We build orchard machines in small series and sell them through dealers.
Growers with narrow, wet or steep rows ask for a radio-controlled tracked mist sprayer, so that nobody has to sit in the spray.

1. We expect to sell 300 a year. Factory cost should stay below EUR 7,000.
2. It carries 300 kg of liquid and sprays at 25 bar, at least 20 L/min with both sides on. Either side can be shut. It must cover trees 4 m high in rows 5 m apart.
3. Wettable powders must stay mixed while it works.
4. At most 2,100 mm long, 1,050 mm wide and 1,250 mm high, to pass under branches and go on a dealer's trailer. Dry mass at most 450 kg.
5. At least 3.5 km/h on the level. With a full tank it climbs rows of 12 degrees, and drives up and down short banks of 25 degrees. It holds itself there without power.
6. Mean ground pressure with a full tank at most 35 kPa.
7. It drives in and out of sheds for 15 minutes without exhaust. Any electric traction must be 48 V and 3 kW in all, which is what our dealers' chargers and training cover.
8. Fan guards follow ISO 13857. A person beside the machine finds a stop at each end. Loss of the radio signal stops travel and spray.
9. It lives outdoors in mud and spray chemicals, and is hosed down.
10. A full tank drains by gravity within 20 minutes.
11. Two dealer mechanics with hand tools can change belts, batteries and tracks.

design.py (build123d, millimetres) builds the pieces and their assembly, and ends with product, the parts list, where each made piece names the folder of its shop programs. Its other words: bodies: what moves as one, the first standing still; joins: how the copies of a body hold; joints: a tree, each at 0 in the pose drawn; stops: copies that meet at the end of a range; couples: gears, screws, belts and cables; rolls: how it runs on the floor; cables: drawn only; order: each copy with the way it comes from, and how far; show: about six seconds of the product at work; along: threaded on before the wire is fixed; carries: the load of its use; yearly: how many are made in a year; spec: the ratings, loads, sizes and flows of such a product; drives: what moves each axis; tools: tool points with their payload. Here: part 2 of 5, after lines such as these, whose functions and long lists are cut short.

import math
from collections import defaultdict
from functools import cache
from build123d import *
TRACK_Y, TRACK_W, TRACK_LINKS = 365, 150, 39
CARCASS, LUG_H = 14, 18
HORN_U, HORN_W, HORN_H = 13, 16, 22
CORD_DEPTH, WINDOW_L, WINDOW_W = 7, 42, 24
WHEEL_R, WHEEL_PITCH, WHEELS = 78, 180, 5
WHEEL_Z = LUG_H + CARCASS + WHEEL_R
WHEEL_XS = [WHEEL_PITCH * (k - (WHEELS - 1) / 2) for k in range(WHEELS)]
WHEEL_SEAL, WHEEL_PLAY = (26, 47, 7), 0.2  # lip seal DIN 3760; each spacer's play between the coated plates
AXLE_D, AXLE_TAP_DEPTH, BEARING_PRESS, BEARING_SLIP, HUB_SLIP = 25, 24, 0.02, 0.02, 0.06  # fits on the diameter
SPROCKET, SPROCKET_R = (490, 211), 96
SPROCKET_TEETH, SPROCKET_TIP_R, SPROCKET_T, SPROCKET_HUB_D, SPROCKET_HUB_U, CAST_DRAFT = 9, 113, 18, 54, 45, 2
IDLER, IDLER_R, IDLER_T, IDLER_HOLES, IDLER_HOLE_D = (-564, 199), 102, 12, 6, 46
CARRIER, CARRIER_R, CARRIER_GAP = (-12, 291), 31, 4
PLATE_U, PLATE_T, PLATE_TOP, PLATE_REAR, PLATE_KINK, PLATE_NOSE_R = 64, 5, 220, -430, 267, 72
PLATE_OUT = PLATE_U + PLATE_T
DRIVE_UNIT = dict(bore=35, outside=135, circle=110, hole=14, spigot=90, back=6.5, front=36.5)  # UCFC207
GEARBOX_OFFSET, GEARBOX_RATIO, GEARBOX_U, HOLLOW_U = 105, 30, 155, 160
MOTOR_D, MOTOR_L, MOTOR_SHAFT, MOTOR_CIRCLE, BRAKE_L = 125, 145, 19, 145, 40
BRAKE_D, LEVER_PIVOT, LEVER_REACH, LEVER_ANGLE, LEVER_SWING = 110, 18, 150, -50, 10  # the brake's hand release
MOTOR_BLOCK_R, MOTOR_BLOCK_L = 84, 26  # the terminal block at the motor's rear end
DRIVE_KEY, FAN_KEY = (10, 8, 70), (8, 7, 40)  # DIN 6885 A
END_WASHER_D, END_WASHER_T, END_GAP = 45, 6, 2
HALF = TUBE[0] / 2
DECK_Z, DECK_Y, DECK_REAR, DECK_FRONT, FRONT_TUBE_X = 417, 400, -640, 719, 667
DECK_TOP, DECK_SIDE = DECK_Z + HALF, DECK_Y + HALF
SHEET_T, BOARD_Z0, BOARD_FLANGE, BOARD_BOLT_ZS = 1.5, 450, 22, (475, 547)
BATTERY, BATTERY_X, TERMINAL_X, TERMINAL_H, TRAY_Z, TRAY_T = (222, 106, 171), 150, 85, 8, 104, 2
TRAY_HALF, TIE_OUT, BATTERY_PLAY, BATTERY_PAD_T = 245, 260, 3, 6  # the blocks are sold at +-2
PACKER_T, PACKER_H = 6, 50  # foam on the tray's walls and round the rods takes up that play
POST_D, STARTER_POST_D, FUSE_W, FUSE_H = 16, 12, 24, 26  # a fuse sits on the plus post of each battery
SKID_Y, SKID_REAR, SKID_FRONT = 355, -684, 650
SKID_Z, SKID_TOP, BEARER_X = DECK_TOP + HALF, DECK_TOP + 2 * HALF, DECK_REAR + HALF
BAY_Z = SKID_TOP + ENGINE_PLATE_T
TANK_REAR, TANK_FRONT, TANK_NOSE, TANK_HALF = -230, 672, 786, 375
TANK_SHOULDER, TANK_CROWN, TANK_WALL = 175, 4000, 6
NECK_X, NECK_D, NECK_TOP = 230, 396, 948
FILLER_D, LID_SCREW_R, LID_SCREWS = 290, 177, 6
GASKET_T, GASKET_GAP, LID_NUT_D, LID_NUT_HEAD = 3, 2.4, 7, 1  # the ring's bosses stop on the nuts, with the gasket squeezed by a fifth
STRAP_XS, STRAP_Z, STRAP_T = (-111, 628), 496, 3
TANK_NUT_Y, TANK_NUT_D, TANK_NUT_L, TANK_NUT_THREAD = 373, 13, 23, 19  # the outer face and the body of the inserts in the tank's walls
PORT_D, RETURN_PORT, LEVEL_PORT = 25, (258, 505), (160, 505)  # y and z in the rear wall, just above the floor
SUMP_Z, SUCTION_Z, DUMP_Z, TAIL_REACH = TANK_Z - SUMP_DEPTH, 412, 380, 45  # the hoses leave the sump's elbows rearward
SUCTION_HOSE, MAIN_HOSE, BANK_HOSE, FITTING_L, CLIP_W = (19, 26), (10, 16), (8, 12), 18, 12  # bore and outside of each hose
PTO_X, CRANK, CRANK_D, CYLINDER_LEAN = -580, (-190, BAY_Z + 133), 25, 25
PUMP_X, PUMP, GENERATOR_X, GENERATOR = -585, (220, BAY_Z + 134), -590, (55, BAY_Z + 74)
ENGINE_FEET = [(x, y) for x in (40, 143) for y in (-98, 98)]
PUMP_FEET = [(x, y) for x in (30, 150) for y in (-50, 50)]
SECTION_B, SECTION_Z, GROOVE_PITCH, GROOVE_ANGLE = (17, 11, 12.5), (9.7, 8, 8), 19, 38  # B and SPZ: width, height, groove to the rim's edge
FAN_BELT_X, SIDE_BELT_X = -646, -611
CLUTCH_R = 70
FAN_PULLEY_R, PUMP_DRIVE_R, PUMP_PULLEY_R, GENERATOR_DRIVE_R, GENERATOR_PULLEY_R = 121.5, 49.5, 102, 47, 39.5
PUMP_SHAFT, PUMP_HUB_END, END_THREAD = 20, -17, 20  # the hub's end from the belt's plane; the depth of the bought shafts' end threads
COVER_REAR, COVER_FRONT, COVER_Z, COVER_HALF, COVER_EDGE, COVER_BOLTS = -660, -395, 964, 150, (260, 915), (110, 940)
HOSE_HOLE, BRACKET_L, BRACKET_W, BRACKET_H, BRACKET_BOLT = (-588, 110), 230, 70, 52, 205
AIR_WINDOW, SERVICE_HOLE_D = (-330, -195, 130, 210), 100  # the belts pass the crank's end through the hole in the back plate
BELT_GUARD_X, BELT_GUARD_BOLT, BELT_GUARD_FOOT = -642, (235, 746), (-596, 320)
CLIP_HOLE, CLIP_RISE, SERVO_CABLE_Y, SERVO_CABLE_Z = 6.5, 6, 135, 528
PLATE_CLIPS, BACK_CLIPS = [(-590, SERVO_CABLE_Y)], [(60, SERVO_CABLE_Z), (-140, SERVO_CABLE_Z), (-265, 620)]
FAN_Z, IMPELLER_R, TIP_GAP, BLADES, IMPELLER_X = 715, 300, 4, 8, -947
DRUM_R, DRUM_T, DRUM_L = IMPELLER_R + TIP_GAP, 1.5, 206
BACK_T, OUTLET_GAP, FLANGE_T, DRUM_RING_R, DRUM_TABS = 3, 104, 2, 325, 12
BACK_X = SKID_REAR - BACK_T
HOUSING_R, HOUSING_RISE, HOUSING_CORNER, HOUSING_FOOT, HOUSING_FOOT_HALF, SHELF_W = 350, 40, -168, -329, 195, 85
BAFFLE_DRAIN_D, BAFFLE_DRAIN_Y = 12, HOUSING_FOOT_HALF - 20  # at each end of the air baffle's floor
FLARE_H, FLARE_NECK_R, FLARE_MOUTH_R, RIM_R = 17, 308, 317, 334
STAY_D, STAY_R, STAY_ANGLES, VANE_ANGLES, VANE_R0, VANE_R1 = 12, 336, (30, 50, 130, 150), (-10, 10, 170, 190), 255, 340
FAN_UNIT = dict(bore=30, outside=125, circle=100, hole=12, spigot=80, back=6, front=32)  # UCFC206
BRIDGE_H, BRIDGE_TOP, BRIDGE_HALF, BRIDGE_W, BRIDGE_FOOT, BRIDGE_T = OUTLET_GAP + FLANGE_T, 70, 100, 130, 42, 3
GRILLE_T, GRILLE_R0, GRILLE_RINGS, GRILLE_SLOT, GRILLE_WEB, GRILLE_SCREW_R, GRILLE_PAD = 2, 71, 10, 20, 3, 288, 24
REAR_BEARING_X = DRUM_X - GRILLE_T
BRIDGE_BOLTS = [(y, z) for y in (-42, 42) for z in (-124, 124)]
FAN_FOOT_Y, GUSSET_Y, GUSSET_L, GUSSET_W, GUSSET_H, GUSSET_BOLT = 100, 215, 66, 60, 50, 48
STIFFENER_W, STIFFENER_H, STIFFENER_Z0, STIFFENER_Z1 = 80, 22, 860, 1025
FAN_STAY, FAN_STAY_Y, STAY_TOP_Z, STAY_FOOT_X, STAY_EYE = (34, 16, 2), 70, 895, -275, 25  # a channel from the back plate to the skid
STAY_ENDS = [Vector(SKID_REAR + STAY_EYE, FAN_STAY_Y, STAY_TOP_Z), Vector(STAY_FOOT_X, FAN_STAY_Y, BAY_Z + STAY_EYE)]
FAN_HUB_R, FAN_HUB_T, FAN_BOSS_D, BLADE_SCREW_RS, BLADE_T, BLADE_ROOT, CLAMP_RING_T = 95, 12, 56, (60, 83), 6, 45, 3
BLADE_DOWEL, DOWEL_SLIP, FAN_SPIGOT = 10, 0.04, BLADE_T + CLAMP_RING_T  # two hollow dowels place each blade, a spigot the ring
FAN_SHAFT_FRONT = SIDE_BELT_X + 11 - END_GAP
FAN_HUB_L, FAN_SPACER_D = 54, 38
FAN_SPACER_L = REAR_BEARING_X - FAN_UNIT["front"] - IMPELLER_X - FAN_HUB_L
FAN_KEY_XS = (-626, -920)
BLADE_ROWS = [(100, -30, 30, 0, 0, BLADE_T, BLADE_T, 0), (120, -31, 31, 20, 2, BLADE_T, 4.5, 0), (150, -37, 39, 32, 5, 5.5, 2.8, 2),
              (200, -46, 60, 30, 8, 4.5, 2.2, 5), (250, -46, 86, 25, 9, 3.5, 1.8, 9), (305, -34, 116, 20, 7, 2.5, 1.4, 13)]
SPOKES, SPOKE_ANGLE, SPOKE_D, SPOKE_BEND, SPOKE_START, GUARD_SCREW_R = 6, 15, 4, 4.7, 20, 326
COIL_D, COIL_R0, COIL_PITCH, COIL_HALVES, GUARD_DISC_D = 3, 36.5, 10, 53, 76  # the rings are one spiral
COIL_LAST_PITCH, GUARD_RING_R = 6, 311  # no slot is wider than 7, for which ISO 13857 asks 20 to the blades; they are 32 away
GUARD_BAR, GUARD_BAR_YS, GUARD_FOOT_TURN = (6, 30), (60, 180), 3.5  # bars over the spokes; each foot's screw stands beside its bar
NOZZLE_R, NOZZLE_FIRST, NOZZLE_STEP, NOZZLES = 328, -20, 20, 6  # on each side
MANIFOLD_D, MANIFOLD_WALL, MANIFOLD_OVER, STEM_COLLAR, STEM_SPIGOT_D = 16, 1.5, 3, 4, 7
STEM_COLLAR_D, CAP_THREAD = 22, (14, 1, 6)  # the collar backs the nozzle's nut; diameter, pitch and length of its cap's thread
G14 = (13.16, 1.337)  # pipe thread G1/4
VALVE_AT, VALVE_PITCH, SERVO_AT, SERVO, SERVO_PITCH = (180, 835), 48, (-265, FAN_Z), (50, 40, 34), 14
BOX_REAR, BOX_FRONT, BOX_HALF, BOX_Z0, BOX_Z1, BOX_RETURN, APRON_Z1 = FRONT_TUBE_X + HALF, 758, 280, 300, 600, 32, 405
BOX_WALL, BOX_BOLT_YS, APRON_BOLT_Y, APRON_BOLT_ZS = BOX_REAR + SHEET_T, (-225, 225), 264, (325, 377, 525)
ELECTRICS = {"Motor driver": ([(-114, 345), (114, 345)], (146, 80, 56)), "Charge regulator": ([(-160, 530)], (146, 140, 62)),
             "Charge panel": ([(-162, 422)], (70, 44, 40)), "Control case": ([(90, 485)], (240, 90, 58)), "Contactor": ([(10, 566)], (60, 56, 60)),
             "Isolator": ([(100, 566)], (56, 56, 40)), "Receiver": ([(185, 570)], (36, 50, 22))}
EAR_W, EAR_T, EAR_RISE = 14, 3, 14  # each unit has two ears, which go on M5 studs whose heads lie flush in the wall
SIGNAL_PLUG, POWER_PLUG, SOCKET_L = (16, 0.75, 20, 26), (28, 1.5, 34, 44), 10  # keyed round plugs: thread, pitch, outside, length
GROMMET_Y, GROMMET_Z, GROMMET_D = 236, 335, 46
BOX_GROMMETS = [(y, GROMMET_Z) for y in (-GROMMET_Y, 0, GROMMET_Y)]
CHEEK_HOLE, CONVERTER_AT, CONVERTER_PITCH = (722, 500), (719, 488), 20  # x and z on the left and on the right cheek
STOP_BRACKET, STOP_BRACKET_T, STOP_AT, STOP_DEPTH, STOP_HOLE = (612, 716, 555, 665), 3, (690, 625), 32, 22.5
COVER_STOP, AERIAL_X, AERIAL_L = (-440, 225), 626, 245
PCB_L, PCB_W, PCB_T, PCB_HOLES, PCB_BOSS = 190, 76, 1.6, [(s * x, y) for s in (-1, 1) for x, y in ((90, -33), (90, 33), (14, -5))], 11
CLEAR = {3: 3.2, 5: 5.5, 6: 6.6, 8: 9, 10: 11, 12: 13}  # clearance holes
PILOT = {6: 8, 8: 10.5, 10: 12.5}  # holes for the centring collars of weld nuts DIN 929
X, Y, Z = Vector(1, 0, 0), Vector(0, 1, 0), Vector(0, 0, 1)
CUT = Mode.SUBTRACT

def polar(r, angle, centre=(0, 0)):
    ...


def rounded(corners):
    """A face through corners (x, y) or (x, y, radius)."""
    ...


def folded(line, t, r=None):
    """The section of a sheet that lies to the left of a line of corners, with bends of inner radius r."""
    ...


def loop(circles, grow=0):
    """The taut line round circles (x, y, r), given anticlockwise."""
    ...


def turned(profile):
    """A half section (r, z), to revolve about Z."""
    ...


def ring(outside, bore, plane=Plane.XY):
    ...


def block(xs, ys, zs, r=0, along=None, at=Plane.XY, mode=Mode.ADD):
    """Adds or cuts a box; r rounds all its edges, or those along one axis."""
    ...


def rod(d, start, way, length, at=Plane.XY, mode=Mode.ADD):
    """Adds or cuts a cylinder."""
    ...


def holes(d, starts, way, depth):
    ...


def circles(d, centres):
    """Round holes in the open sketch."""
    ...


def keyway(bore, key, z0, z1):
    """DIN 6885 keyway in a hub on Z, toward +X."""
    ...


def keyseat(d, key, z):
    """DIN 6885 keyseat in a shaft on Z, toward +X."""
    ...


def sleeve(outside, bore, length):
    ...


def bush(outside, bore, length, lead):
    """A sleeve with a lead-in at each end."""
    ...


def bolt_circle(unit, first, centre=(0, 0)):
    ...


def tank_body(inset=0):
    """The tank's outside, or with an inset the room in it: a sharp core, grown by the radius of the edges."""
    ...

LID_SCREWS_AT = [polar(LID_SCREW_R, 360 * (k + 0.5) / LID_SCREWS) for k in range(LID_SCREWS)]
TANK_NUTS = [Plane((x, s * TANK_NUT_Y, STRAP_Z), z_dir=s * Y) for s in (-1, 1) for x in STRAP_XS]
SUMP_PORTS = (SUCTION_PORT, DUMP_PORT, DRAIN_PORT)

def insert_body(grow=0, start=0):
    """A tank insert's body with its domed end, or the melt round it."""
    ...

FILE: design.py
def make_tank():
    """Rotationally moulded, about 300 litres. The wall closes over four blind inserts; the openings are cut afterwards."""
    boss = insert_body(TANK_WALL, TANK_WALL)
    with BuildPart() as part:
        add(tank_body())
        add(tank_body(TANK_WALL), mode=CUT)
        add([at * boss for at in TANK_NUTS])
        add([at * insert_body() for at in TANK_NUTS], mode=CUT)
        holes(FILLER_D, [(NECK_X, 0, NECK_TOP)], -Z, 2 * TANK_WALL)
        holes(LID_NUT_D, [(NECK_X + x, y, NECK_TOP) for x, y in LID_SCREWS_AT], -Z, 2 * TANK_WALL)
        holes(PORT_D, [(TANK_REAR, y, z) for y, z in (RETURN_PORT, LEVEL_PORT)], X, 3 * TANK_WALL)
        holes(PORT_D, [(*p, SUMP_Z) for p in SUMP_PORTS], Z, 2 * TANK_WALL)
    return part.part


def make_tank_strap():
    """Keeps the empty tank from hopping; the pads carry its weight and the sump its thrust. The slot takes up the moulding's scatter."""
    with BuildPart() as part:
        with BuildSketch():
            with Locations((0, (DECK_Z + STRAP_Z) / 2)):
                RectangleRounded(28, STRAP_Z - DECK_Z + 28, 5)
            circles(CLEAR[8], [(0, STRAP_Z)])
            with Locations((0, DECK_Z)):
                SlotCenterToCenter(4, CLEAR[8], rotation=90, mode=CUT)
        extrude(amount=STRAP_T)
    return part.part


def make_long_spacer():
    return sleeve(16, CLEAR[8], DECK_SIDE - TANK_NUT_Y)


def make_short_spacer():
    return sleeve(16, CLEAR[8], DECK_Y - HALF - STRAP_T - TANK_NUT_Y)


BRACKET_X = SKID_REAR + STIFFENER_H


def tapered_channel(length, width, height, t, bolt, hole):
    """A bracket along X whose sides slope down from its root."""
    w = width / 2
    with BuildPart() as part:
        extrude(Plane.YZ * folded([(-w, height), (-w, 0), (w, 0), (w, height)], t), amount=length)
        extrude(Plane.XZ * rounded([(15, height), (length, 20), (length, height)]), amount=w, both=True, mode=CUT)
        holes(hole, [(bolt, 0, 0)], Z, t)
    return part.part


def make_cover_bracket():
    return tapered_channel(BRACKET_L, BRACKET_W, BRACKET_H, SHEET_T, BRACKET_BOLT, PILOT[8])


COVER_SLOPE = (Vector(0, *COVER_EDGE) - (0, COVER_HALF, COVER_Z)).normalized()
COVER_STOP_SEAT = Plane(Vector(COVER_STOP[0], COVER_HALF, COVER_Z) + COVER_SLOPE * ((COVER_STOP[1] - COVER_HALF) / COVER_SLOPE.Y),
                        x_dir=X, z_dir=X.cross(COVER_SLOPE))


def make_engine_cover():
    """Roof over the belts and the fuel tank; two tabs at its rear are bolted to the back plate."""
    y, z = COVER_EDGE
    with BuildPart() as part:
        roof = folded([(-y, z), (-COVER_HALF, COVER_Z), (COVER_HALF, COVER_Z), (y, z)], SHEET_T)
        extrude(Plane.YZ.offset(COVER_REAR) * roof, amount=COVER_FRONT - COVER_REAR)
        fillet([edge for edge in part.edges() if abs(edge.length - SHEET_T) < 0.01 and abs(edge.center().Y) > y - SHEET_T], 15)
        tab = folded([(COVER_REAR, COVER_Z + SHEET_T), (SKID_REAR, COVER_Z + SHEET_T), (SKID_REAR, COVER_BOLTS[1] - 16)], SHEET_T)
        for s in (-1, 1):
            extrude(Plane.XZ.offset(s * COVER_BOLTS[0]) * tab, amount=30, both=True)
        holes(GROMMET_D, [(*HOSE_HOLE, COVER_Z)], Z, SHEET_T)
        rod(STOP_HOLE, -Z, Z, 2 * SHEET_T, COVER_STOP_SEAT, CUT)
        holes(CLEAR[8], [(BRACKET_X + BRACKET_BOLT, 0, COVER_Z)], Z, SHEET_T)
        holes(CLEAR[8], [(SKID_REAR, s * COVER_BOLTS[0], COVER_BOLTS[1]) for s in (-1, 1)], X, SHEET_T)
    return part.part


# ======================================================================== fan; sketches are (y, z) about its axis
NOZZLE_ANGLES = [first + NOZZLE_STEP * k for first in (NOZZLE_FIRST, 180 - NOZZLE_FIRST - NOZZLE_STEP * (NOZZLES - 1)) for k in range(NOZZLES)]
FAN_FEET = [(y, SKID_Z - FAN_Z) for y in (-FAN_FOOT_Y, FAN_FOOT_Y)]
COVER_HOLES = [(s * COVER_BOLTS[0], COVER_BOLTS[1] - FAN_Z) for s in (-1, 1)]
VALVE_HOLES = [(VALVE_AT[0] + y, VALVE_AT[1] - FAN_Z) for y in (-30, 30)]
SERVO_HOLES = [(SERVO_AT[0] + y, 0) for y in (-SERVO_PITCH, SERVO_PITCH)]
SERVICE_HOLE, BELT_GUARD_HOLE, *CLIP_HOLES = [(y, z - FAN_Z) for y, z in (CRANK, BELT_GUARD_BOLT, *BACK_CLIPS)]
GRILLE_SCREWS = [polar(GRILLE_SCREW_R, angle) for angle in range(30, 360, 60)]


def housing_outline():
    with BuildSketch() as outline:
        half = [(HOUSING_FOOT_HALF, HOUSING_FOOT, 5), (HOUSING_R, HOUSING_CORNER, 5), (HOUSING_R, HOUSING_RISE)]
        add(rounded(half + [(-y, *rest) for y, *rest in half[::-1]]))
        with BuildLine():
            CenterArc((0, HOUSING_RISE), HOUSING_R, 0, 180)
            Line((-HOUSING_R, HOUSING_RISE), (HOUSING_R, HOUSING_RISE))
        make_face()
    return outline.sketch


def make_back_plate():
    """Turns the air outward, and carries the fan's bearings and the nozzles."""
    with BuildPart() as part:
        with BuildSketch():
            add(housing_outline())
            circles(FAN_UNIT["spigot"] + 0.5, [(0, 0)])
            circles(PILOT[10], bolt_circle(FAN_UNIT, 45) + BRIDGE_BOLTS)
            circles(PILOT[8], COVER_HOLES + [BELT_GUARD_HOLE])
            circles(CLEAR[8], FAN_FEET + VALVE_HOLES)
            circles(SERVICE_HOLE_D, [SERVICE_HOLE])
            circles(CLIP_HOLE, CLIP_HOLES)
            circles(CLEAR[5], SERVO_HOLES)
            circles(14.5, [polar(NOZZLE_R, a) for a in NOZZLE_ANGLES])
        extrude(amount=BACK_T)
    return part.part


def make_outlet_flange():
    with BuildPart() as part:
        with BuildSketch():
            add(housing_outline())
            circles(2 * DRUM_R, [(0, 0)])
            with PolarLocations(GRILLE_SCREW_R + GRILLE_PAD / 2, len(GRILLE_SCREWS), 30):
                SlotCenterToCenter(GRILLE_PAD, GRILLE_PAD)  # tabs for the grille
            circles(PILOT[6], GRILLE_SCREWS)
        extrude(amount=FLANGE_T)
    return part.part


def make_outlet_grille():
    """Keeps hands in the outlet from the blades, and braces the rear bearing against the drum."""
    pitch, rim = GRILLE_SLOT + GRILLE_WEB, DRUM_R - 2
    with BuildPart() as part:
        with BuildSketch():
            Circle(rim)
            for k in range(GRILLE_RINGS):
                add(ring(2 * (GRILLE_R0 + k * pitch + GRILLE_SLOT), 2 * (GRILLE_R0 + k * pitch)), mode=CUT)
            # spokes: count, first angle, width, the ring that they start from
            for count, first, width, start in ((6, 30, 8, 0), (6, 0, GRILLE_WEB, 0), (12, 15, GRILLE_WEB, GRILLE_RINGS // 2)):
                inner, outer = GRILLE_R0 + start * pitch - GRILLE_WEB / 2, rim - 2
                with PolarLocations((inner + outer) / 2, count, first):
                    Rectangle(outer - inner, width)
            with Locations(*GRILLE_SCREWS):
                Circle(GRILLE_PAD / 2)
            circles(CLEAR[8], GRILLE_SCREWS)  # wide, to centre the impeller
            circles(FAN_UNIT["spigot"] + 0.5, [(0, 0)])
            circles(CLEAR[10], bolt_circle(FAN_UNIT, 45))
        extrude(amount=GRILLE_T)
    return part.part


def make_air_baffle():
    """Shuts the outlet toward the ground; spray and rain drain through its floor."""
    y, z, foot = HOUSING_R - 1, HOUSING_CORNER + 1, HOUSING_FOOT + 2
    half = [(HOUSING_FOOT_HALF - 2, foot), (y, z), (y - SHELF_W, z)]
    with BuildPart() as part:
        extrude(folded([(-a, b) for a, b in half[::-1]] + half, SHEET_T), amount=OUTLET_GAP)
        holes(BAFFLE_DRAIN_D, [(s * BAFFLE_DRAIN_Y, foot, OUTLET_GAP / 2) for s in (-1, 1)], Y, SHEET_T)
    return part.part


def make_air_vane():
    with BuildPart() as part:
        extrude(rounded([(VANE_R0, 0), (VANE_R1, 0), (VANE_R1, OUTLET_GAP), (DRUM_R + 6, OUTLET_GAP)]), amount=SHEET_T / 2, both=True)
    return part.part


def make_outlet_stay():
    with BuildPart() as part:
        rod(STAY_D, (0, 0, 0), Z, OUTLET_GAP)
    return part.part


def make_fan_drum():
    return sleeve(2 * (DRUM_R + DRUM_T), 2 * DRUM_R, DRUM_L)


def make_drum_ring():
    """Welded to the flange at its tabs."""
    with BuildPart() as part:
        with BuildSketch():
            Circle(DRUM_RING_R)
            with PolarLocations(DRUM_RING_R - 2, DRUM_TABS, 180 / DRUM_TABS):
                RectangleRounded(14, 36, 3)
            circles(2 * (DRUM_R + DRUM_T) + 0.2, [(0, 0)])
        extrude(amount=BACK_T)
    return part.part


FLARE_LINE = [(DRUM_R, 0), (FLARE_NECK_R, 0), (FLARE_MOUTH_R, FLARE_H), (RIM_R, FLARE_H)]
GUARD_SCREWS = [polar(GUARD_SCREW_R, SPOKE_ANGLE + 360 * k / SPOKES) for k in range(SPOKES)]


def guard_feet(y, s):
    """The angles at which the feet of one guard bar stand on the rim."""
    lean = math.degrees(math.asin(y / GUARD_SCREW_R))
    return SPOKE_ANGLE + 90 - s * lean, SPOKE_ANGLE + 270 + s * lean


GUARD_FOOT_SCREWS = [polar(GUARD_SCREW_R, a - GUARD_FOOT_TURN) for y in GUARD_BAR_YS for s in (-1, 1) for a in guard_feet(y, s)]


def make_inlet_flare():
    with BuildPart() as part:
        revolve(Plane.XZ * folded(FLARE_LINE, DRUM_T, 3), Axis.Z)
        holes(CLEAR[5], [(*p, FLARE_H) for p in GUARD_SCREWS + [(y, -z) for y, z in GUARD_FOOT_SCREWS]], Z, DRUM_T)
    return part.part


def make_fan_gusset():
    """Ties the back plate to the engine plate."""
    return tapered_channel(GUSSET_L, GUSSET_W, GUSSET_H, BACK_T, GUSSET_BOLT, PILOT[10])


def make_fan_stay():
    """Keeps the fan from nodding on its foot: that mode lies at about 26 Hz, above the track links' 15 and below the fan's 34."""
    (width, height, t), half = FAN_STAY, (STAY_ENDS[0] - STAY_ENDS[1]).length / 2
    w = width / 2
    with BuildPart() as part:
        extrude(Plane.YZ * folded([(-w, height), (-w, 0), (w, 0), (w, height)], t), amount=half + 14, both=True)
        holes(CLEAR[8], [(s * half, 0, 0) for s in (-1, 1)], Z, t)
    return part.part


def make_stay_lug():
    with BuildPart() as part:
        with BuildSketch():
            add(rounded([(-35, 0), (35, 0), (12, STAY_EYE + 14, 10), (-12, STAY_EYE + 14, 10)]))
            circles(PILOT[8], [(0, STAY_EYE)])
        extrude(amount=PLATE_T)
    return part.part


def make_plate_stiffener():
    """Upright channel on the back plate, above the fan's pulley."""
    w = STIFFENER_W / 2
    with BuildPart() as part:
        extrude(Plane.XY.offset(STIFFENER_Z0) * folded([(0, -w), (STIFFENER_H, -w), (STIFFENER_H, w), (0, w)], SHEET_T),
                amount=STIFFENER_Z1 - STIFFENER_Z0)
    return part.part


def make_bearing_bridge():
    """Holds the fan's rear bearing off the back plate."""
    top = BRIDGE_H - BRIDGE_T
    half = [(BRIDGE_TOP, top), (BRIDGE_HALF, 0), (BRIDGE_HALF + BRIDGE_FOOT, 0)]
    with BuildPart() as part:
        extrude(Plane.YZ * folded([(-y, z) for y, z in half[::-1]] + half, BRIDGE_T), amount=BRIDGE_W / 2, both=True)
        holes(FAN_UNIT["spigot"] + 0.5, [(0, 0, top)], Z, BRIDGE_T)
        holes(PILOT[10], [(*p, top) for p in bolt_circle(FAN_UNIT, 45)], Z, BRIDGE_T)
        holes(CLEAR[10], [(*p, 0) for p in BRIDGE_BOLTS], Z, BRIDGE_T)
    return part.part


def make_fan_shaft():
    """z is the product's x. The thick middle stands between the two bearings' inner rings."""
    r, rear, front = (FAN_UNIT["bore"] - BEARING_SLIP) / 2, IMPELLER_X - FAN_SPIGOT + END_GAP, FAN_SHAFT_FRONT
    z0, z1 = REAR_BEARING_X + FAN_UNIT["back"], BACK_X - FAN_UNIT["front"]
    with BuildPart() as part:
        revolve(turned([(0, rear), (r - 1, rear), (r, rear + 1), (r, z0), (18, z0), (18, z1), (r, z1), (r, front - 1), (r - 1, front), (0, front)]),
                Axis.Z)
        for z, way in ((rear, Z), (front, -Z)):
            rod(12, (0, 0, z), way, AXLE_TAP_DEPTH, mode=CUT)  # M12
        for x in FAN_KEY_XS:
            keyseat(FAN_UNIT["bore"], FAN_KEY, x)
    return part.part


def make_fan_spacer():
    return sleeve(FAN_SPACER_D, FAN_UNIT["bore"] + 0.1, FAN_SPACER_L)


BLADE_SCREWS = [polar(r, 360 * k / BLADES) for k in range(BLADES) for r in BLADE_SCREW_RS]


def make_impeller_hub():
    """z = 0 is the face that the blades lie on."""
    bore, boss, spigot = FAN_UNIT["bore"] / 2, FAN_BOSS_D / 2, BLADE_ROOT - 0.1
    with BuildPart() as part:
        revolve(turned([(bore, 1 - FAN_SPIGOT), (bore + 1, -FAN_SPIGOT), (spigot - 0.5, -FAN_SPIGOT), (spigot, 0.5 - FAN_SPIGOT), (spigot, 0),
                        (FAN_HUB_R - 1, 0), (FAN_HUB_R, 1), (FAN_HUB_R, FAN_HUB_T), (boss + 4, FAN_HUB_T), (boss, FAN_HUB_T + 4),
                        (boss, FAN_HUB_L - 1), (boss - 1, FAN_HUB_L), (bore + 1, FAN_HUB_L), (bore, FAN_HUB_L - 1)]), Axis.Z)
        keyway(2 * bore, FAN_KEY, -FAN_SPIGOT, FAN_HUB_L)
        holes(BLADE_DOWEL, [(*p, 0) for p in BLADE_SCREWS], Z, FAN_HUB_T)
    return part.part


def make_blade_dowel():
    """Through hub and blade, and 0.1 shorter than both: the screw's force stays in steel when the nylon creeps."""
    return bush(BLADE_DOWEL - DOWEL_SLIP, 6.2, FAN_HUB_T + BLADE_T - 0.1, 0.3)


def blade_line(row, side=0):
    """Trailing edge, middle and leading edge of a blade's section, on its lower side, mean line or upper side."""
    x, y0, y1, pitch, camber, middle, edge, lean = row
    slope = math.tan(math.radians(pitch))
    return [Vector(x, y, y * slope + rise - lean + side * t / 2) for y, rise, t in ((y0, 0, edge), ((y0 + y1) / 2, camber, middle), (y1, 0, edge))]


def make_fan_blade():
    """A flat foot, then a tapering aerofoil that twists from 32 to 20 degrees. Z points upstream. The sections' centres lie in the
    foot's plane, so that 2030 rpm only pull on it: wet and warm, the tip grows by 1.2 of the 4 mm gap."""
    sections = []
    for row in BLADE_ROWS:
        low, high = blade_line(row, -1), blade_line(row, 1)
        sections.append(Face(Wire([Edge.make_spline(low), Edge.make_line(low[2], high[2]), Edge.make_spline(high[::-1]),
                                   Edge.make_line(high[0], low[0])])))
    x, y0, y1 = BLADE_ROWS[0][:3]
    with BuildPart() as part:
        loft(sections)
        rod(2 * IMPELLER_R, (0, 0, -100), Z, 200, mode=Mode.INTERSECT)
        extrude(rounded([(BLADE_ROOT, -15, 4), (x, y0), (x, y1), (BLADE_ROOT, 15, 4)]), amount=BLADE_T / 2, both=True)
        holes(BLADE_DOWEL + 0.1, [(r, 0, -BLADE_T) for r in BLADE_SCREW_RS], Z, 2 * BLADE_T)
    return part.part


def make_blade_clamp():
    with BuildPart() as part:
        with BuildSketch():
            Circle(FAN_HUB_R)
            circles(2 * BLADE_ROOT, [(0, 0)])
            circles(CLEAR[6], BLADE_SCREWS)
        extrude(amount=CLAMP_RING_T)
    return part.part


COIL_STEPS = [COIL_PITCH / 2] * COIL_HALVES + [COIL_LAST_PITCH / 2] * 2  # the last turn closes up to the ring
COIL_RADII = [COIL_R0 + sum(COIL_STEPS[:k]) + step / 2 for k, step in enumerate(COIL_STEPS)]
COIL_START = (COIL_R0, 0, 0)


def make_guard_coil():
    """The guard's rings, wound from one wire in half turns."""
    with BuildPart() as part:
        with BuildLine() as path:
            for k, (r, step) in enumerate(zip(COIL_RADII, COIL_STEPS)):
                CenterArc(((1 if k % 2 else -1) * step / 2, 0), r, 180 * (k % 2), 180)
        with BuildSketch(Plane(COIL_START, z_dir=Y)):
            Circle(COIL_D / 2)
        sweep(path=path.wire())
    return part.part


def make_guard_ring():
    """Closes the guard against the flare's mouth."""
    with BuildPart() as part:
        Torus(GUARD_RING_R, COIL_D / 2)
    return part.part


def make_guard_spoke():
    """A hairpin; its bend is the eye for the screw."""
    with BuildPart() as part:
        with BuildLine() as path:
            Line((SPOKE_START, -SPOKE_BEND), (GUARD_SCREW_R, -SPOKE_BEND))
            CenterArc((GUARD_SCREW_R, 0), SPOKE_BEND, -90, 180)
            Line((GUARD_SCREW_R, SPOKE_BEND), (SPOKE_START, SPOKE_BEND))
        with BuildSketch(Plane((SPOKE_START, -SPOKE_BEND, 0), z_dir=X)):
            Circle(SPOKE_D / 2)
        sweep(path=path.wire())
    return part.part


def make_guard_disc():
    return sleeve(GUARD_DISC_D, 10, SHEET_T)


def make_guard_bar(y):
    """Stands on edge over the spokes, at y from the fan's axis, and keeps someone who falls against the guard off the blades."""
    t, height = GUARD_BAR
    half = math.sqrt((RIM_R - 4) ** 2 - (y + t / 2) ** 2)
    with BuildPart() as part:
        block((-half, half), (-t / 2, t / 2), (0, height), 1, Axis.X)
    return part.part


def make_guard_foot():
    """Under each end of a bar, as thick as the spokes; x is the way out from the fan's axis."""
    with BuildPart() as part:
        block((RIM_R - 19, RIM_R - 2), (-14, 30), (0, SPOKE_D), 4, Axis.Z)
        holes(CLEAR[5], [(*polar(GUARD_SCREW_R, GUARD_FOOT_TURN), 0)], Z, SPOKE_D)
    return part.part


MANIFOLD_SPAN = NOZZLE_STEP * (NOZZLES - 1) + 2 * MANIFOLD_OVER
MANIFOLD_HOLES = [polar(NOZZLE_R, MANIFOLD_OVER + NOZZLE_STEP * k) for k in range(NOZZLES)]


def make_manifold():
    with BuildPart() as part:
        revolve(ring(MANIFOLD_D, MANIFOLD_D - 2 * MANIFOLD_WALL, Plane((NOZZLE_R, 0, 0), z_dir=Y)), Axis.Z, MANIFOLD_SPAN)
        holes(STEM_SPIGOT_D + 0.1, [(*p, 0) for p in MANIFOLD_HOLES], -Z, MANIFOLD_D)
    return part.part


STEM_L, STEM_RELIEF = 18, 5


def make_nozzle_stem():
    """Brazed into the manifold; its G1/4 thread passes through the back plate."""
    r, collar, spigot = G14[0] / 2, STEM_COLLAR_D / 2, STEM_SPIGOT_D / 2
    with BuildPart() as part:
        revolve(turned([(2, -STEM_L), (r - 1, -STEM_L), (r, 1 - STEM_L), (r, -STEM_RELIEF), (5.5, -STEM_RELIEF), (5.5, 0), (collar, 0),
                        (collar, STEM_COLLAR), (spigot, STEM_COLLAR), (spigot, STEM_COLLAR + 4), (2, STEM_COLLAR + 4)]), Axis.Z)
    return part.part


# ======================================================================== front box
def ear_holes(name):
    return [(s * (ELECTRICS[name][1][0] + EAR_W) / 2, EAR_RISE) for s in (-1, 1)]


STUDS = {name: [(y + dy, z + dz) for y, z in spots for dy, dz in ear_holes(name)] for name, (spots, _) in ELECTRICS.items()}


def make_front_box():
    """Back wall, two cheeks and their return flanges."""
    half = [(BOX_FRONT, BOX_HALF - BOX_RETURN), (BOX_FRONT, BOX_HALF), (BOX_REAR, BOX_HALF)]
    with BuildPart() as part:
        extrude(Plane.XY.offset(BOX_Z0) * folded(half + [(x, -y) for x, y in half[::-1]], SHEET_T), amount=BOX_Z1 - BOX_Z0)
        holes(CLEAR[8], [(BOX_REAR, y, DECK_Z) for y in BOX_BOLT_YS], X, SHEET_T)
        holes(5, [(BOX_REAR, *p) for spots in STUDS.values() for p in spots], X, SHEET_T)
        holes(GROMMET_D, [(BOX_REAR, y, z) for y, z in BOX_GROMMETS], X, SHEET_T)
        holes(PILOT[8], [(BOX_FRONT, s * APRON_BOLT_Y, z) for s in (-1, 1) for z in APRON_BOLT_ZS], -X, SHEET_T)
        holes(GROMMET_D, [(CHEEK_HOLE[0], BOX_HALF, CHEEK_HOLE[1])], -Y, SHEET_T)
        holes(CLEAR[8], [(CONVERTER_AT[0] + s * CONVERTER_PITCH, -BOX_HALF, CONVERTER_AT[1]) for s in (-1, 1)], Y, SHEET_T)
    return part.part


def make_box_apron():
    """Floor and low front wall of the box."""
    front, floor = BOX_FRONT + SHEET_T, BOX_Z0 - 2 * SHEET_T
    with BuildPart() as part:
        extrude(Plane.XZ * folded([(BOX_REAR, floor), (front, floor), (front, APRON_Z1)], SHEET_T), amount=BOX_HALF, both=True)
        holes(CLEAR[8], [(front, s * APRON_BOLT_Y, z) for s in (-1, 1) for z in APRON_BOLT_ZS if z < APRON_Z1], -X, SHEET_T)
    return part.part


def make_control_board():
    with BuildPart() as part:
        with BuildSketch():
            Rectangle(PCB_L, PCB_W)
            circles(CLEAR[3], PCB_HOLES)
        extrude(amount=PCB_T)
    return part.part


# ======================================================================== bought: running gear
TRACK_WHEELS = [(*SPROCKET, SPROCKET_R), (*CARRIER, CARRIER_R), (*IDLER, IDLER_R), (WHEEL_XS[0], WHEEL_Z, WHEEL_R), (WHEEL_XS[-1], WHEEL_Z, WHEEL_R)]


def track_stations(phase):
    """A plane at each link, on the track's inner face: x along it, y inward, z across. Phase 0 is a tooth's window."""
    cord = loop(TRACK_WHEELS, CORD_DEPTH)
    first = cord.edges()[0]
    start = math.radians(-math.degrees(math.atan2((first @ 0).Y - SPROCKET[1],
                                                  (first @ 0).X - SPROCKET[0]))) * (SPROCKET_R + CORD_DEPTH) / cord.length
    spots = [(start + (k + phase) / TRACK_LINKS) % 1 for k in range(TRACK_LINKS)]
    return [Plane(cord @ s + Z.cross(cord % s) * CORD_DEPTH, x_dir=cord % s, z_dir=Z) for s in spots]


def frustum(base, top, y0, y1):
    """A lug or horn between two outlines (x, z)."""
    return Solid.make_loft([Wire.make_polygon([(x, y, z) for x, z in outline]) for outline, y in ((base, y0), (top, y1))], ruled=True)


def make_track():
    """Endless rubber track 150 x 72 x 39, with steel cores, guide horns and staggered tread lugs."""
    edge, horn_out = TRACK_W / 2, HORN_U + HORN_W
    with BuildPart() as part:
        extrude(Face(loop(TRACK_WHEELS, CARCASS), [loop(TRACK_WHEELS)]), amount=edge, both=True)
        features = []
        for s, phase in ((1, 0.25), (-1, 0.75)):
            horn = frustum([(x, s * u) for x, u in ((-15, HORN_U), (15, HORN_U), (15, horn_out), (-15, horn_out))],
                           [(x, s * u) for x, u in ((-5, HORN_U + 2), (5, HORN_U + 2), (5, horn_out - 5), (-5, horn_out - 5))], -3, HORN_H)
            lug = frustum([(x, s * u) for x, u in ((-12, 14), (30, 14), (14, edge - 0.5), (-28, edge - 0.5))],
                          [(x, s * u) for x, u in ((-2, 18), (20, 18), (4, edge - 4), (-18, edge - 4))], 5 - CARCASS, -CARCASS - LUG_H)
            features += [at * horn for at in track_stations(0.5)] + [at * lug for at in track_stations(phase)]
        add(features)
        window = Solid.make_box(WINDOW_L, CARCASS + 10, WINDOW_W, Plane((-WINDOW_L / 2, -CARCASS - 2, -WINDOW_W / 2)))
        add([at * window for at in track_stations(0)], mode=CUT)
        block((-1000, 1000), (-50, 0), (-100, 100), mode=CUT)  # the lugs lie flat on the ground
    return part.part


def bearing_ring(size, outer):
    bore, outside, width = size
    race = bore + 0.32 * (outside - bore)
    return sleeve(outside, race + 0.1, width) if outer else sleeve(race, bore, width)


def make_wheel_seal():
    """Its lips face the mud and press on the spacer; the room behind it is packed with grease."""
    lip, r, width = WHEEL_SEAL[0] / 2 - 0.3, WHEEL_SEAL[1] / 2, WHEEL_SEAL[2]
    with BuildPart() as part:
        revolve(turned([(r, 0), (r, width), (r - 2, width), (r - 2, 2), (lip + 3, 2), (lip + 3, width - 1), (lip + 1, width - 1), (lip, width - 2.5),
                        (lip + 1, 2), (lip + 1, 0)]), Axis.Z)
    return part.part


def flange_housing(unit):
    """Round flange unit; z = 0 is its seat, the spigot lies below."""
    r, spigot, race = unit["outside"] / 2, unit["spigot"] / 2, unit["bore"] / 2 + 7.05
    with BuildPart() as part:
        revolve(turned([(race, 18), (race + 5, 18), (race + 5, 0), (race, 0), (race, -5), (spigot - 6, -5), (spigot - 6, -10), (spigot, -10),
                        (spigot, 0), (r, 0), (r, 10, 3), (spigot - 3, 10), (spigot - 6, 25, 3),
                        (race + 9, 25), (race + 9, 21), (race + 3, 21), (race + 3, 23), (race, 23)]), Axis.Z)
        holes(unit["hole"], [(*p, 0) for p in bolt_circle(unit, 0)], Z, 11)
        rod(7, (*polar(spigot + 3, 45), 9), Z, 14)  # grease nipple
    return part.part


def flange_insert(unit):
    with BuildPart() as part:
        extrude(ring(unit["bore"] + 14, unit["bore"], Plane.XY.offset(-unit["back"])), amount=unit["back"] + unit["front"])
        extrude(ring(unit["bore"] + 24, unit["bore"], Plane.XY.offset(0.1)), amount=17.8)
        for angle in (30, 150):
            rod(4, (*polar(unit["bore"] / 2 + 4, angle), unit["front"] - 5), (*polar(1, angle), 0), 4, mode=CUT)  # sockets of its set screws
    return part.part


GEARBOX_SCREWS = bolt_circle(DRIVE_UNIT, 0)

MOTOR_SCREWS = bolt_circle({"circle": MOTOR_CIRCLE}, 45)


def make_gearbox_case():
    """z is u; the input lies along +X from the output."""
    face, inboard = -PLATE_OUT, -GEARBOX_U
    with BuildPart() as part:
        extrude(Plane.XY.offset(inboard) * Face(loop([(0, 0, 82), (GEARBOX_OFFSET, 0, 60)])), amount=face - 10 - inboard)
        fillet(part.faces().sort_by(Axis.Z)[-1].edges(), 6)
        block((GEARBOX_OFFSET - 64, GEARBOX_OFFSET + 64), (-64, 64), (inboard, inboard + 16), 10, Axis.Z)
        rod(DRIVE_UNIT["outside"], Z * (face - 10), Z, 10)
        rod(DRIVE_UNIT["spigot"], Z * face, Z, PLATE_T)
        extrude(Plane.XY.offset(inboard + 18) * Face(loop([(0, 0, 76), (GEARBOX_OFFSET, 0, 40)])), amount=42, mode=CUT)
        rod(50.1, Z * inboard, Z, GEARBOX_U, mode=CUT)
        rod(30.1, (GEARBOX_OFFSET, 0, inboard), Z, 20, mode=CUT)
        rod(70.1, (GEARBOX_OFFSET, 0, inboard), Z, 4, mode=CUT)
        holes(12, [(*p, face) for p in GEARBOX_SCREWS], -Z, 22)
        holes(8, [(GEARBOX_OFFSET + x, y, inboard) for x, y in MOTOR_SCREWS], Z, 15)
    return part.part


def make_gearbox_output():
    with BuildPart() as part:
        rod(50, -Z * HOLLOW_U, Z, HOLLOW_U - SPROCKET_HUB_U)
        rod(146, Z * (18.1 - GEARBOX_U), Z, 41.8)
        rod(DRIVE_UNIT["bore"], -Z * HOLLOW_U, Z, HOLLOW_U, mode=CUT)
        keyway(DRIVE_UNIT["bore"], DRIVE_KEY, -HOLLOW_U, 0)
    return part.part


def make_gearbox_input():
    """z = 0 is the motor's face."""
    with BuildPart() as part:
        rod(30, Z * 5, Z, 20)
        rod(62, Z * 18.1, Z, 41.8)
        rod(MOTOR_SHAFT, Z * 5, Z, 40, mode=CUT)
        block((0, MOTOR_SHAFT / 2 + 2.8), (-3, 3), (5, 45), mode=CUT)
    return part.part


MOTOR_SOCKETS = [(POWER_PLUG, Plane((MOTOR_BLOCK_R, 0, MOTOR_BLOCK_L + 4 - MOTOR_L))), (SIGNAL_PLUG, Plane((MOTOR_BLOCK_R, 0, 4 - MOTOR_L), X, -Z))]


def socket(kind, at):
    """Adds a keyed socket for a round plug."""
    rod(kind[0], (0, 0, 0), Z, SOCKET_L, at)
    rod(kind[0] - 4, Z * 2, Z, SOCKET_L, at, CUT)
    block((kind[0] / 2 - 3.5, kind[0] / 2 - 1), (-1, 1), (2, SOCKET_L), at=at)


def round_plug(kind):
    """z = 0 is the foot of its socket."""
    thread, _, outside, length = kind
    with BuildPart() as part:
        rod(outside, Z * 2, Z, length - 2)
        chamfer(part.edges().sort_by(Axis.Z)[-1], outside / 6)
        extrude(ring(thread, thread - 4.2), amount=SOCKET_L, mode=CUT)
        block((thread / 2 - 3.7, thread / 2 - 2), (-1.2, 1.2), (0, SOCKET_L), mode=CUT)
    return part.part


def make_motor_stator():
    """One socket takes the three phases, the other the Hall sensors and the brake."""
    with BuildPart() as part:
        block((-64, 64), (-64, 64), (-10, 0), 10, Axis.Z)
        rod(70, (0, 0, 0), Z, 3)
        rod(MOTOR_D - 12, Z * -MOTOR_L, Z, MOTOR_L - 10)
        for z in range(30, MOTOR_L - 10, 12):
            rod(MOTOR_D, Z * -z, -Z, 5)  # cooling ribs
        block((40, MOTOR_BLOCK_R + 19), (-19, 19), (4 - MOTOR_L, 4 + MOTOR_BLOCK_L - MOTOR_L), 6, Axis.Z)
        for kind, at in MOTOR_SOCKETS:
            socket(kind, at)
        rod(72, Z * (15 - MOTOR_L), Z, MOTOR_L - 30, mode=CUT)
        rod(MOTOR_SHAFT + 0.1, Z * -MOTOR_L, Z, MOTOR_L + 3, mode=CUT)
        holes(CLEAR[8], [(*p, 0) for p in MOTOR_SCREWS], -Z, 10)
    return part.part


def make_motor_rotor():
    with BuildPart() as part:
        rod(MOTOR_SHAFT, Z * (-MOTOR_L - 20), Z, MOTOR_L + 62)
        rod(70.5, Z * (15.1 - MOTOR_L), Z, MOTOR_L - 30.2)
        rod(80, Z * (-MOTOR_L - 14), Z, 8)  # brake disc
        block((0, MOTOR_SHAFT / 2 + 2.5), (-3, 3), (8, 40))  # key
    return part.part


def make_motor_brake():
    with BuildPart() as part:
        rod(BRAKE_D, Z * -MOTOR_L, -Z, BRAKE_L)
        chamfer(part.edges().sort_by(Axis.Z)[0], 4)
        rod(8, (0, -BRAKE_D / 2 - 9, -MOTOR_L - LEVER_PIVOT), Y, BRAKE_D + 18)
        rod(84, Z * -MOTOR_L, -Z, 22, mode=CUT)
    return part.part


def make_brake_lever():
    """Pushed toward the machine's middle it lifts the brake, and stays there. z = 0 is its pivot."""
    r = BRAKE_D / 2 + 3
    with BuildPart() as part:
        extrude(ring(2 * r + 8, 2 * r), amount=7, both=True)
        block((-2 * r, -8), (-2 * r, 2 * r), (-7, 7), mode=CUT)
        rod(8, X * (r + 2), X, LEVER_REACH - r - 20)
        rod(16, X * LEVER_REACH, -X, 36)
        rod(8.1, Y * (-2 * r), Y, 4 * r, mode=CUT)
    return part.part


def make_battery():
    length, width, height = BATTERY
    with BuildPart() as part:
        block((1 - length / 2, length / 2 - 1), (1 - width / 2, width / 2 - 1), (0, height - 10), 3)
        block((-length / 2, length / 2), (-width / 2, width / 2), (height - 22, height), 3)  # lid
        for s in (-1, 1):
            rod(POST_D, (s * TERMINAL_X, 0, height), Z, TERMINAL_H)
            block((s * length / 2, s * (length / 2 - 14)), (-38, 38), (height - 44, height - 22), 4, Axis.X, mode=CUT)  # grip
    return part.part


def terminal_fuse(post):
    with BuildPart() as part:
        block((-FUSE_W / 2, FUSE_W / 2), (-FUSE_W / 2, FUSE_W / 2), (0, FUSE_H), 4, Axis.Z)
        rod(post, (0, 0, 0), Z, TERMINAL_H, mode=CUT)
    return part.part


def make_wall_packer():
    with BuildPart() as part:
        block((10 - TRAY_HALF, TRAY_HALF - 10), (-PACKER_H / 2, PACKER_H / 2), (0, PACKER_T))
    return part.part


# ======================================================================== bought: engine, from its rear face on the crank axis
CYLINDER = Plane((110, 0, 0), x_dir=X, z_dir=(0, *polar(1, 180 - CYLINDER_LEAN)))
HEAD_TOP, OIL_MOUTH = 208, Plane((20, -116, -50), x_dir=X, z_dir=(0, -1, 0.3))
FILLER, CRANK_END = (215, 130), FAN_BELT_X - 22 + END_GAP - PTO_X
SIDE_COVER_BOSSES = [(-96, -92), (-95, -15), (-60, 82), (10, 121), (85, 78), (108, -60)]
GUARD_POCKETS, CLEANER_POCKET, STARTER_END = [(-15, y, 194) for y in (-180, -118)], (258, -209, 130), (180, 118, 92)
# The heads of the engine's own screws: places, and the way that they face
ENGINE_SCREWS = [([(40, -225, 269), (40, -225, 195), (85, -225, 232), CLEANER_POCKET, (92, -115, BAY_Z - CRANK[1] + 12)], -Y),
                 ([*GUARD_POCKETS, *((0, y, z) for y, z in SIDE_COVER_BOSSES)], -X), ([(255, -150, 305)], Z), ([(50, -205, 156)], -Z),
                 ([CYLINDER.from_local_coords((12, -72, 190))], -CYLINDER.y_dir), ([CYLINDER.from_local_coords((-68, -30, 192))], -X),
                 ([CYLINDER.from_local_coords((x, 75, 215)) for x in (24, 66)], CYLINDER.y_dir)]


@cache
def make_engine_block():
    base = BAY_Z - CRANK[1]
    case = [(-98, -118, 25), (112, -118, 25), (112, 40, 50), (60, 125, 40), (-36, 125, 40), (-98, 30, 50)]
    with BuildPart() as part:
        extrude(Plane.YZ * rounded(case), amount=180)
        fillet(part.faces().sort_by(Axis.X)[0].edges(), 12)
        block((22, 162), (-115, 115), (base, base + 25), 8, Axis.Z)
        for y, z in SIDE_COVER_BOSSES:
            rod(22, (0, y, z), X, 40)
        for x in (70, 110, 150):
            block((x - 3, x + 3), (-108, -90), (base + 20, -40))
        rod(72, (-8, 0, 0), X, 10)
        rod(98, Z * 70, Z, 100, at=CYLINDER)
        for s in range(98, 165, 7):
            block((-66, 66), (-62, 62), (s, s + 2.5), 22, Axis.Z, CYLINDER)
        block((-68, 68), (-56, 56), (168, HEAD_TOP), 14, Axis.Z, CYLINDER)
        rod(34, (0, 0, 0), -Z, 32, at=OIL_MOUTH)
        rod(70, STARTER_END, -X, 120)  # starter motor
        rod(12, Vector(STARTER_END) + (-15, 0, -6), Y, 42)  # its terminal
        rod(CRANK_D + 0.1, (-8, 0, 0), X, 180, mode=CUT)
        rod(150, (40, 0, 0), X, 100, mode=CUT)
        holes(10, [(x, y, base) for x, y in ENGINE_FEET], Z, 22)
    return part.part


def make_crankshaft():
    with BuildPart() as part:
        rod(CRANK_D, (CRANK_END, 0, 0), X, 167 - CRANK_END)
        rod(140, (40.1, 0, 0), X, 99.8)
        block((-84, -22), (-3.5, 3.5), (0, CRANK_D / 2 + 3))  # key
        rod(35, (-20, 0, 0), X, 11)
        rod(8, (CRANK_END, 0, 0), X, END_THREAD, mode=CUT)  # M8
    return part.part


def make_rocker_cover():
    outline = [(-40, 54, 20), (-62, -22, 20), (0, -62, 25), (62, -22, 20), (40, 54, 20)]
    with BuildPart() as part:
        extrude(CYLINDER.offset(HEAD_TOP) * rounded(outline), amount=7)
        extrude(CYLINDER.offset(HEAD_TOP + 7) * rounded([(0.82 * x, 0.82 * y, r) for x, y, r in outline]), amount=26)
        fillet(part.faces().sort_by(Axis((0, 0, 0), CYLINDER.z_dir))[-1].edges(), 10)
        rod(24, Z * (HEAD_TOP + 33), Z, 3, at=CYLINDER)
        rod(11, Z * (HEAD_TOP + 36), Z, 6, at=CYLINDER)
    return part.part


def make_air_guide():
    with BuildPart() as part:
        block((-55, 72), (-72, -56), (140, HEAD_TOP + 8), 6, at=CYLINDER)
        add(make_engine_block(), mode=CUT)
        add(make_rocker_cover(), mode=CUT)
    return part.part


def make_silencer():
    with BuildPart() as part:
        block((-20, 100), (-225, -65), (156, 296), 14, Axis.Z)
        chamfer(part.faces().sort_by(Axis.Z)[-1].edges(), 12)
        for z in (176, 212, 229, 246, 263):
            for y in (-208, -138):
                block((-21, -15), (y, y + 56), (z - 3, z + 3), 2.9, Axis.X, mode=CUT)
        for x0, x1, z in ((-4, 84, 172), (-4, 30, 186), (55, 84, 186), *((-4, 12, z) for z in (202, 217, 232, 247, 262))):
            block((x0, x1), (-226, -220), (z - 3, z + 3), 2.9, Axis.Y, mode=CUT)
        with BuildSketch(Plane.XZ.offset(225)):
            with Locations((48, 232)):
                RegularPolygon(33, 8, rotation=22.5)  # outlet deflector
        extrude(amount=16)
        holes(16, GUARD_POCKETS, -X, 5)
        rod(44, (30, -155, 75), Z, 85)  # exhaust pipe
        add(make_engine_block(), mode=CUT)
    return part.part


def make_air_cleaner():
    """Lid, base and the elbow to the carburettor, with a seam between each."""
    with BuildPart() as part:
        block((188, 330), (-215, -80), (180, 296), 18, Axis.Z)
        fillet(part.faces().sort_by(Axis.Z)[-1].edges(), 14)
        block((200, 318), (-208, -90), (160, 180), 10, Axis.Z)
        block((235, 330), (-215, -80), (161, 178.5), 18, Axis.Z)
        block((235, 307), (-215, -150), (71, 159.5), 6, Axis.Z)
        block((237, 305), (-213, -152), (155, 165), 4, Axis.Z)
        rod(30, (255, -150, 296), Z, 9)
        rod(18, CLEANER_POCKET, -Y, 6, mode=CUT)
    return part.part


def make_choke_knob():
    with BuildPart() as part:
        block((292, 330), (-230, -216), (85, 99), 6)
        rod(6, (298, -215, 92), -Y, 6)
    return part.part


def make_throttle_plate():
    """On the head; it carries the governor's lever and spring."""
    with BuildPart() as part:
        block((22, 52), (56, 72), (176, 204), 3, Axis.Y, CYLINDER)
        block((14, 76), (72, 75), (165, 225), 8, Axis.Y, CYLINDER)
        block((40, 50), (75, 79), (170, 234), 4, Axis.Y, CYLINDER)
        rod(8, (18, 81, 180), X, 54, CYLINDER)
    return part.part


def make_engine_screw():
    with BuildPart() as part:
        add(hexagon(8, 5))
        rod(11, (0, 0, 0), Z, 1.2)
    return part.part


def make_carburettor():
    with BuildPart() as part:
        rod(38, (178, -175, 88), X, 57)
        block((188, 226), (-198, -152), (62, 104), 4)
        rod(44, (207, -175, 32), Z, 32)
        rod(12, (207, -175, 22), Z, 12)
        rod(8, (207, -175, 100), Z, 22)
        block((229, 235), (-206, -154), (74, 102))
        add(make_engine_block(), mode=CUT)
    return part.part


def make_engine_shroud():
    with BuildPart() as part:
        rod(256, (180, 0, 0), X, 105)
        fillet(part.faces().sort_by(Axis.X)[-1].edges(), 20)
        rod(190, (285, 0, 0), X, 36)  # recoil starter
        chamfer(part.faces().sort_by(Axis.X)[-1].edges(), 14)
        for angle in range(0, 360, 15):
            block((292, 304), (-3, 3), (91, 96), at=Rot(angle, 0, 0), mode=CUT)  # air slots
        block((70, 130), (-50, 50), (60, 145), 10, at=CYLINDER)
        add(make_engine_block(), mode=CUT)
        add(make_air_guide(), mode=CUT)
    return part.part


def make_starter_grip():
    with BuildPart() as part:
        block((260, 304), (-146, -130), (-55, 32), 18, Axis.Y)
        block((256, 308), (-148, -128), (-68, -50), 4)
        block((272, 292), (-148, -128), (-10, 20), 8, Axis.Y, mode=CUT)
        rod(12, (256, -136, -30), Y, 20)
        rod(256, (180, 0, 0), X, 105, mode=CUT)
    return part.part


def make_oil_plug():
    with BuildPart() as part:
        rod(28, (0, 0, 0), Z, 10, at=OIL_MOUTH)
        block((-3, 3), (-14, 14), (9, 28), 2.5, at=OIL_MOUTH)
    return part.part


def make_fuel_tank():
    with BuildPart() as part:
        block((10, 290), (-55, 225), (150, 300), 25)
        for x in (45, 150):
            block((x - 12, x + 12), (-20, 30), (120, 155))
        add(make_engine_block(), mode=CUT)
    return part.part


def make_filler_neck():
    with BuildPart() as part:
        rod(26, (*FILLER, 300), Z, 86)
    return part.part


def make_fuel_cap():
    with BuildPart() as part:
        rod(62, (*FILLER, 386), Z, 23)
        fillet(part.edges().filter_by(GeomType.CIRCLE), 4)
    return part.part


# ======================================================================== bought: belt drives, pump, generator
def groove(section, r, z, spare=3):
    """A pulley's groove, or with no spare depth its belt."""
    top, depth = section[0] / 2, section[1] + spare
    low = top - depth * math.tan(math.radians(GROOVE_ANGLE / 2))
    return [(r, z - top), (r - depth, z - low), (r - depth, z + low), (r, z + top)]


def pulley(section, r, grooves, bore, key_w, hub=(3, 3), dished=False):
    """V-pulley on Z, about its middle plane; hub: how far it stands out below and above."""
    half = (grooves - 1) * GROOVE_PITCH / 2 + section[2]
    rim = [p for k in range(grooves) for p in groove(section, r, (k - (grooves - 1) / 2) * GROOVE_PITCH)]
    with BuildPart() as part:
        revolve(turned([(0, -half), (r, -half), *rim, (r, half), (0, half)]), Axis.Z)
        if dished:
            for way in (1, -1):
                extrude(ring(2 * r - 42, 56, Plane.XY.offset(way * 5)), amount=way * half, mode=CUT)
            holes(r / 3, [(*polar(r / 2 + 4, a), -half) for a in range(30, 360, 60)], Z, 2 * half)
        rod(42, -Z * (half + hub[0]), Z, 2 * half + sum(hub))
        rod(bore, -Z * 60, Z, 120, mode=CUT)
        keyway(bore, (key_w,), -60, 60)
    return part.part


SHOE_R, CLUTCH_HALF, CLUTCH_SLEEVE = 52, GROOVE_PITCH / 2 + SECTION_B[2], 42


def make_fan_clutch():
    """The drum with its two grooves; it runs free on the hub's sleeve until the shoes fly out."""
    with BuildPart() as part:
        add(pulley(SECTION_B, CLUTCH_R, 2, CRANK_D, 7, (0, 0)))
        rod(CLUTCH_SLEEVE + 0.1, Z * -CLUTCH_HALF, Z, 2 * CLUTCH_HALF, mode=CUT)
        rod(2 * SHOE_R, Z * -CLUTCH_HALF, Z, CLUTCH_HALF + 3.1, mode=CUT)
    return part.part


def make_fan_clutch_hub():
    """Keyed to the crank, with its three shoes."""
    with BuildPart() as part:
        rod(CLUTCH_SLEEVE, Z * -CLUTCH_HALF, Z, 2 * CLUTCH_HALF + 2)
        rod(CLUTCH_SLEEVE + 8, Z * (CLUTCH_HALF + 0.1), Z, 1.9)
        with BuildSketch(Plane.XY.offset(1 - CLUTCH_HALF)):
            Circle(SHOE_R - 0.02)
            with PolarLocations(SHOE_R - 10, 3):
                Rectangle(22, 8, mode=CUT)
        extrude(amount=CLUTCH_HALF + 2)
        rod(CRANK_D, Z * -CLUTCH_HALF, Z, 2 * CLUTCH_HALF + 2, mode=CUT)
        keyway(CRANK_D, (7,), -CLUTCH_HALF, CLUTCH_HALF + 2)
    return part.part


def belt(section, first, second):
    """V-belt round two pulleys (y, z, outside radius)."""
    path = loop([first, second])
    start = path @ 0
    with BuildPart() as part:
        across = Plane(start, x_dir=(path % 0).cross(Z), z_dir=-(path % 0))
        sweep(across * rounded([(r, z * 0.995) for r, z in groove(section, 0, 0, 0)]), path)
    return part.part


PUMP_AXIS = Plane((90, 0, 0), x_dir=X, z_dir=(0, *polar(1, 30)))
PUMP_SUCTION, PUMP_DELIVERY, PUMP_OVERFLOW = Vector(45, 142, 12), Vector(-12, 135, 138), Vector(188, 135, 185)  # the ends of its hose tails


@cache
def make_pump_case():
    base = BAY_Z - PUMP[1]
    with BuildPart() as part:
        block((0, 180), (-70, 75), (-70, 75), 18)
        block((-70, 70), (-34, 34), (55, 135), 8, Axis.Z, PUMP_AXIS)
        for x in sorted({x for x, _ in PUMP_FEET}):
            block((x - 14, x + 14), (-68, 68), (base, base + 22), 6, Axis.Z)
            block((x - 4, x + 4), (-50, 50), (base + 20, -60))
        rod(30, (90, -70, -10), -Y, 6)  # sight glass
        rod(32, (90, -20, 75), Z, 12)  # oil cap
        rod(20.1, (0, 0, 0), X, 165, mode=CUT)
        rod(90, (25, 0, 0), X, 130, mode=CUT)
        holes(10, [(x, y, base) for x, y in PUMP_FEET], Z, 20)
    return part.part


PUMP_BELT = SIDE_BELT_X - PUMP_X  # the belt's plane, from the pump's face
PUMP_CRANK_END = PUMP_BELT + PUMP_HUB_END + 4


def make_pump_crank():
    with BuildPart() as part:
        rod(PUMP_SHAFT, (PUMP_CRANK_END, 0, 0), X, 160 - PUMP_CRANK_END)
        rod(70, (25.1, 0, 0), X, 129.8)
        rod(28, (-15, 0, 0), X, 14)
        block((PUMP_CRANK_END + 1, -16), (-3, 3), (0, 12.5))  # key
        rod(6, (PUMP_CRANK_END, 0, 0), X, END_THREAD, mode=CUT)  # M6, DIN 332-D
    return part.part


def make_pump_head():
    """Brass valve head with its suction, delivery and overflow ports."""
    with BuildPart() as part:
        block((-75, 75), (-30, 30), (135, 180), 8, at=PUMP_AXIS)
        for x in (45, 90, 135):
            rod(28, (x, 135, 85), Z, 42)
        rod(34, (10, 135, 138), X, 160)
        rod(SUCTION_HOSE[0], PUMP_SUCTION, Z, 48)
        rod(MAIN_HOSE[0], PUMP_DELIVERY, X, 24)
        rod(28, (152, 135, 145), Z, 62)  # regulator
        rod(MAIN_HOSE[0], PUMP_OVERFLOW, -X, 36)
        add(make_pump_case(), mode=CUT)
    return part.part


def make_air_chamber():
    with BuildPart() as part:
        rod(74, (90, 135, 170), Z, 100)
        fillet(part.edges().filter_by(GeomType.CIRCLE), 20)
        rod(22, (90, 135, 155), Z, 16)
    return part.part


def make_pressure_gauge():
    with BuildPart() as part:
        rod(50, (26, 125, 196), Y, 22)
        rod(10, (26, 135, 155), Z, 20)
    return part.part


def make_regulator_knob():
    with BuildPart() as part:
        with BuildSketch(Plane.XY.offset(207)):
            with Locations((152, 135)):
                RegularPolygon(22, 6)
        extrude(amount=22)
    return part.part


def make_clutch_coil():
    """Fixed to the pump; the pulley's bearing sits on its nose."""
    nose = PUMP_BELT - 7
    with BuildPart() as part:
        revolve(rounded([(0, 16), (0, 55), (PUMP_BELT, 55), (PUMP_BELT, 32), (-3, 32), (-3, 20), (nose + 2, 20), (nose + 2, 22), (nose, 22),
                         (nose, 16)]), Axis.X)
    return part.part


def make_pump_pulley():
    """The clutch's rotor: it runs free on the nose, and its two poles reach round the coil."""
    half = SECTION_Z[2]
    rim = [(PUMP_PULLEY_R, -half), *groove(SECTION_Z, PUMP_PULLEY_R, 0), (PUMP_PULLEY_R, half), (PUMP_PULLEY_R - 17, half), (PUMP_PULLEY_R - 17, -3)]
    poles = [(60, -3), (60, 20), (55.5, 20), (55.5, -1), (31.5, -1), (31.5, 22.9), (20.05, 22.9), (20.05, -4.9), (23, -4.9), (23, -half)]
    with BuildPart() as part:
        revolve(rounded([(PUMP_BELT + z, r) for r, z in rim + poles]), Axis.X)
    return part.part
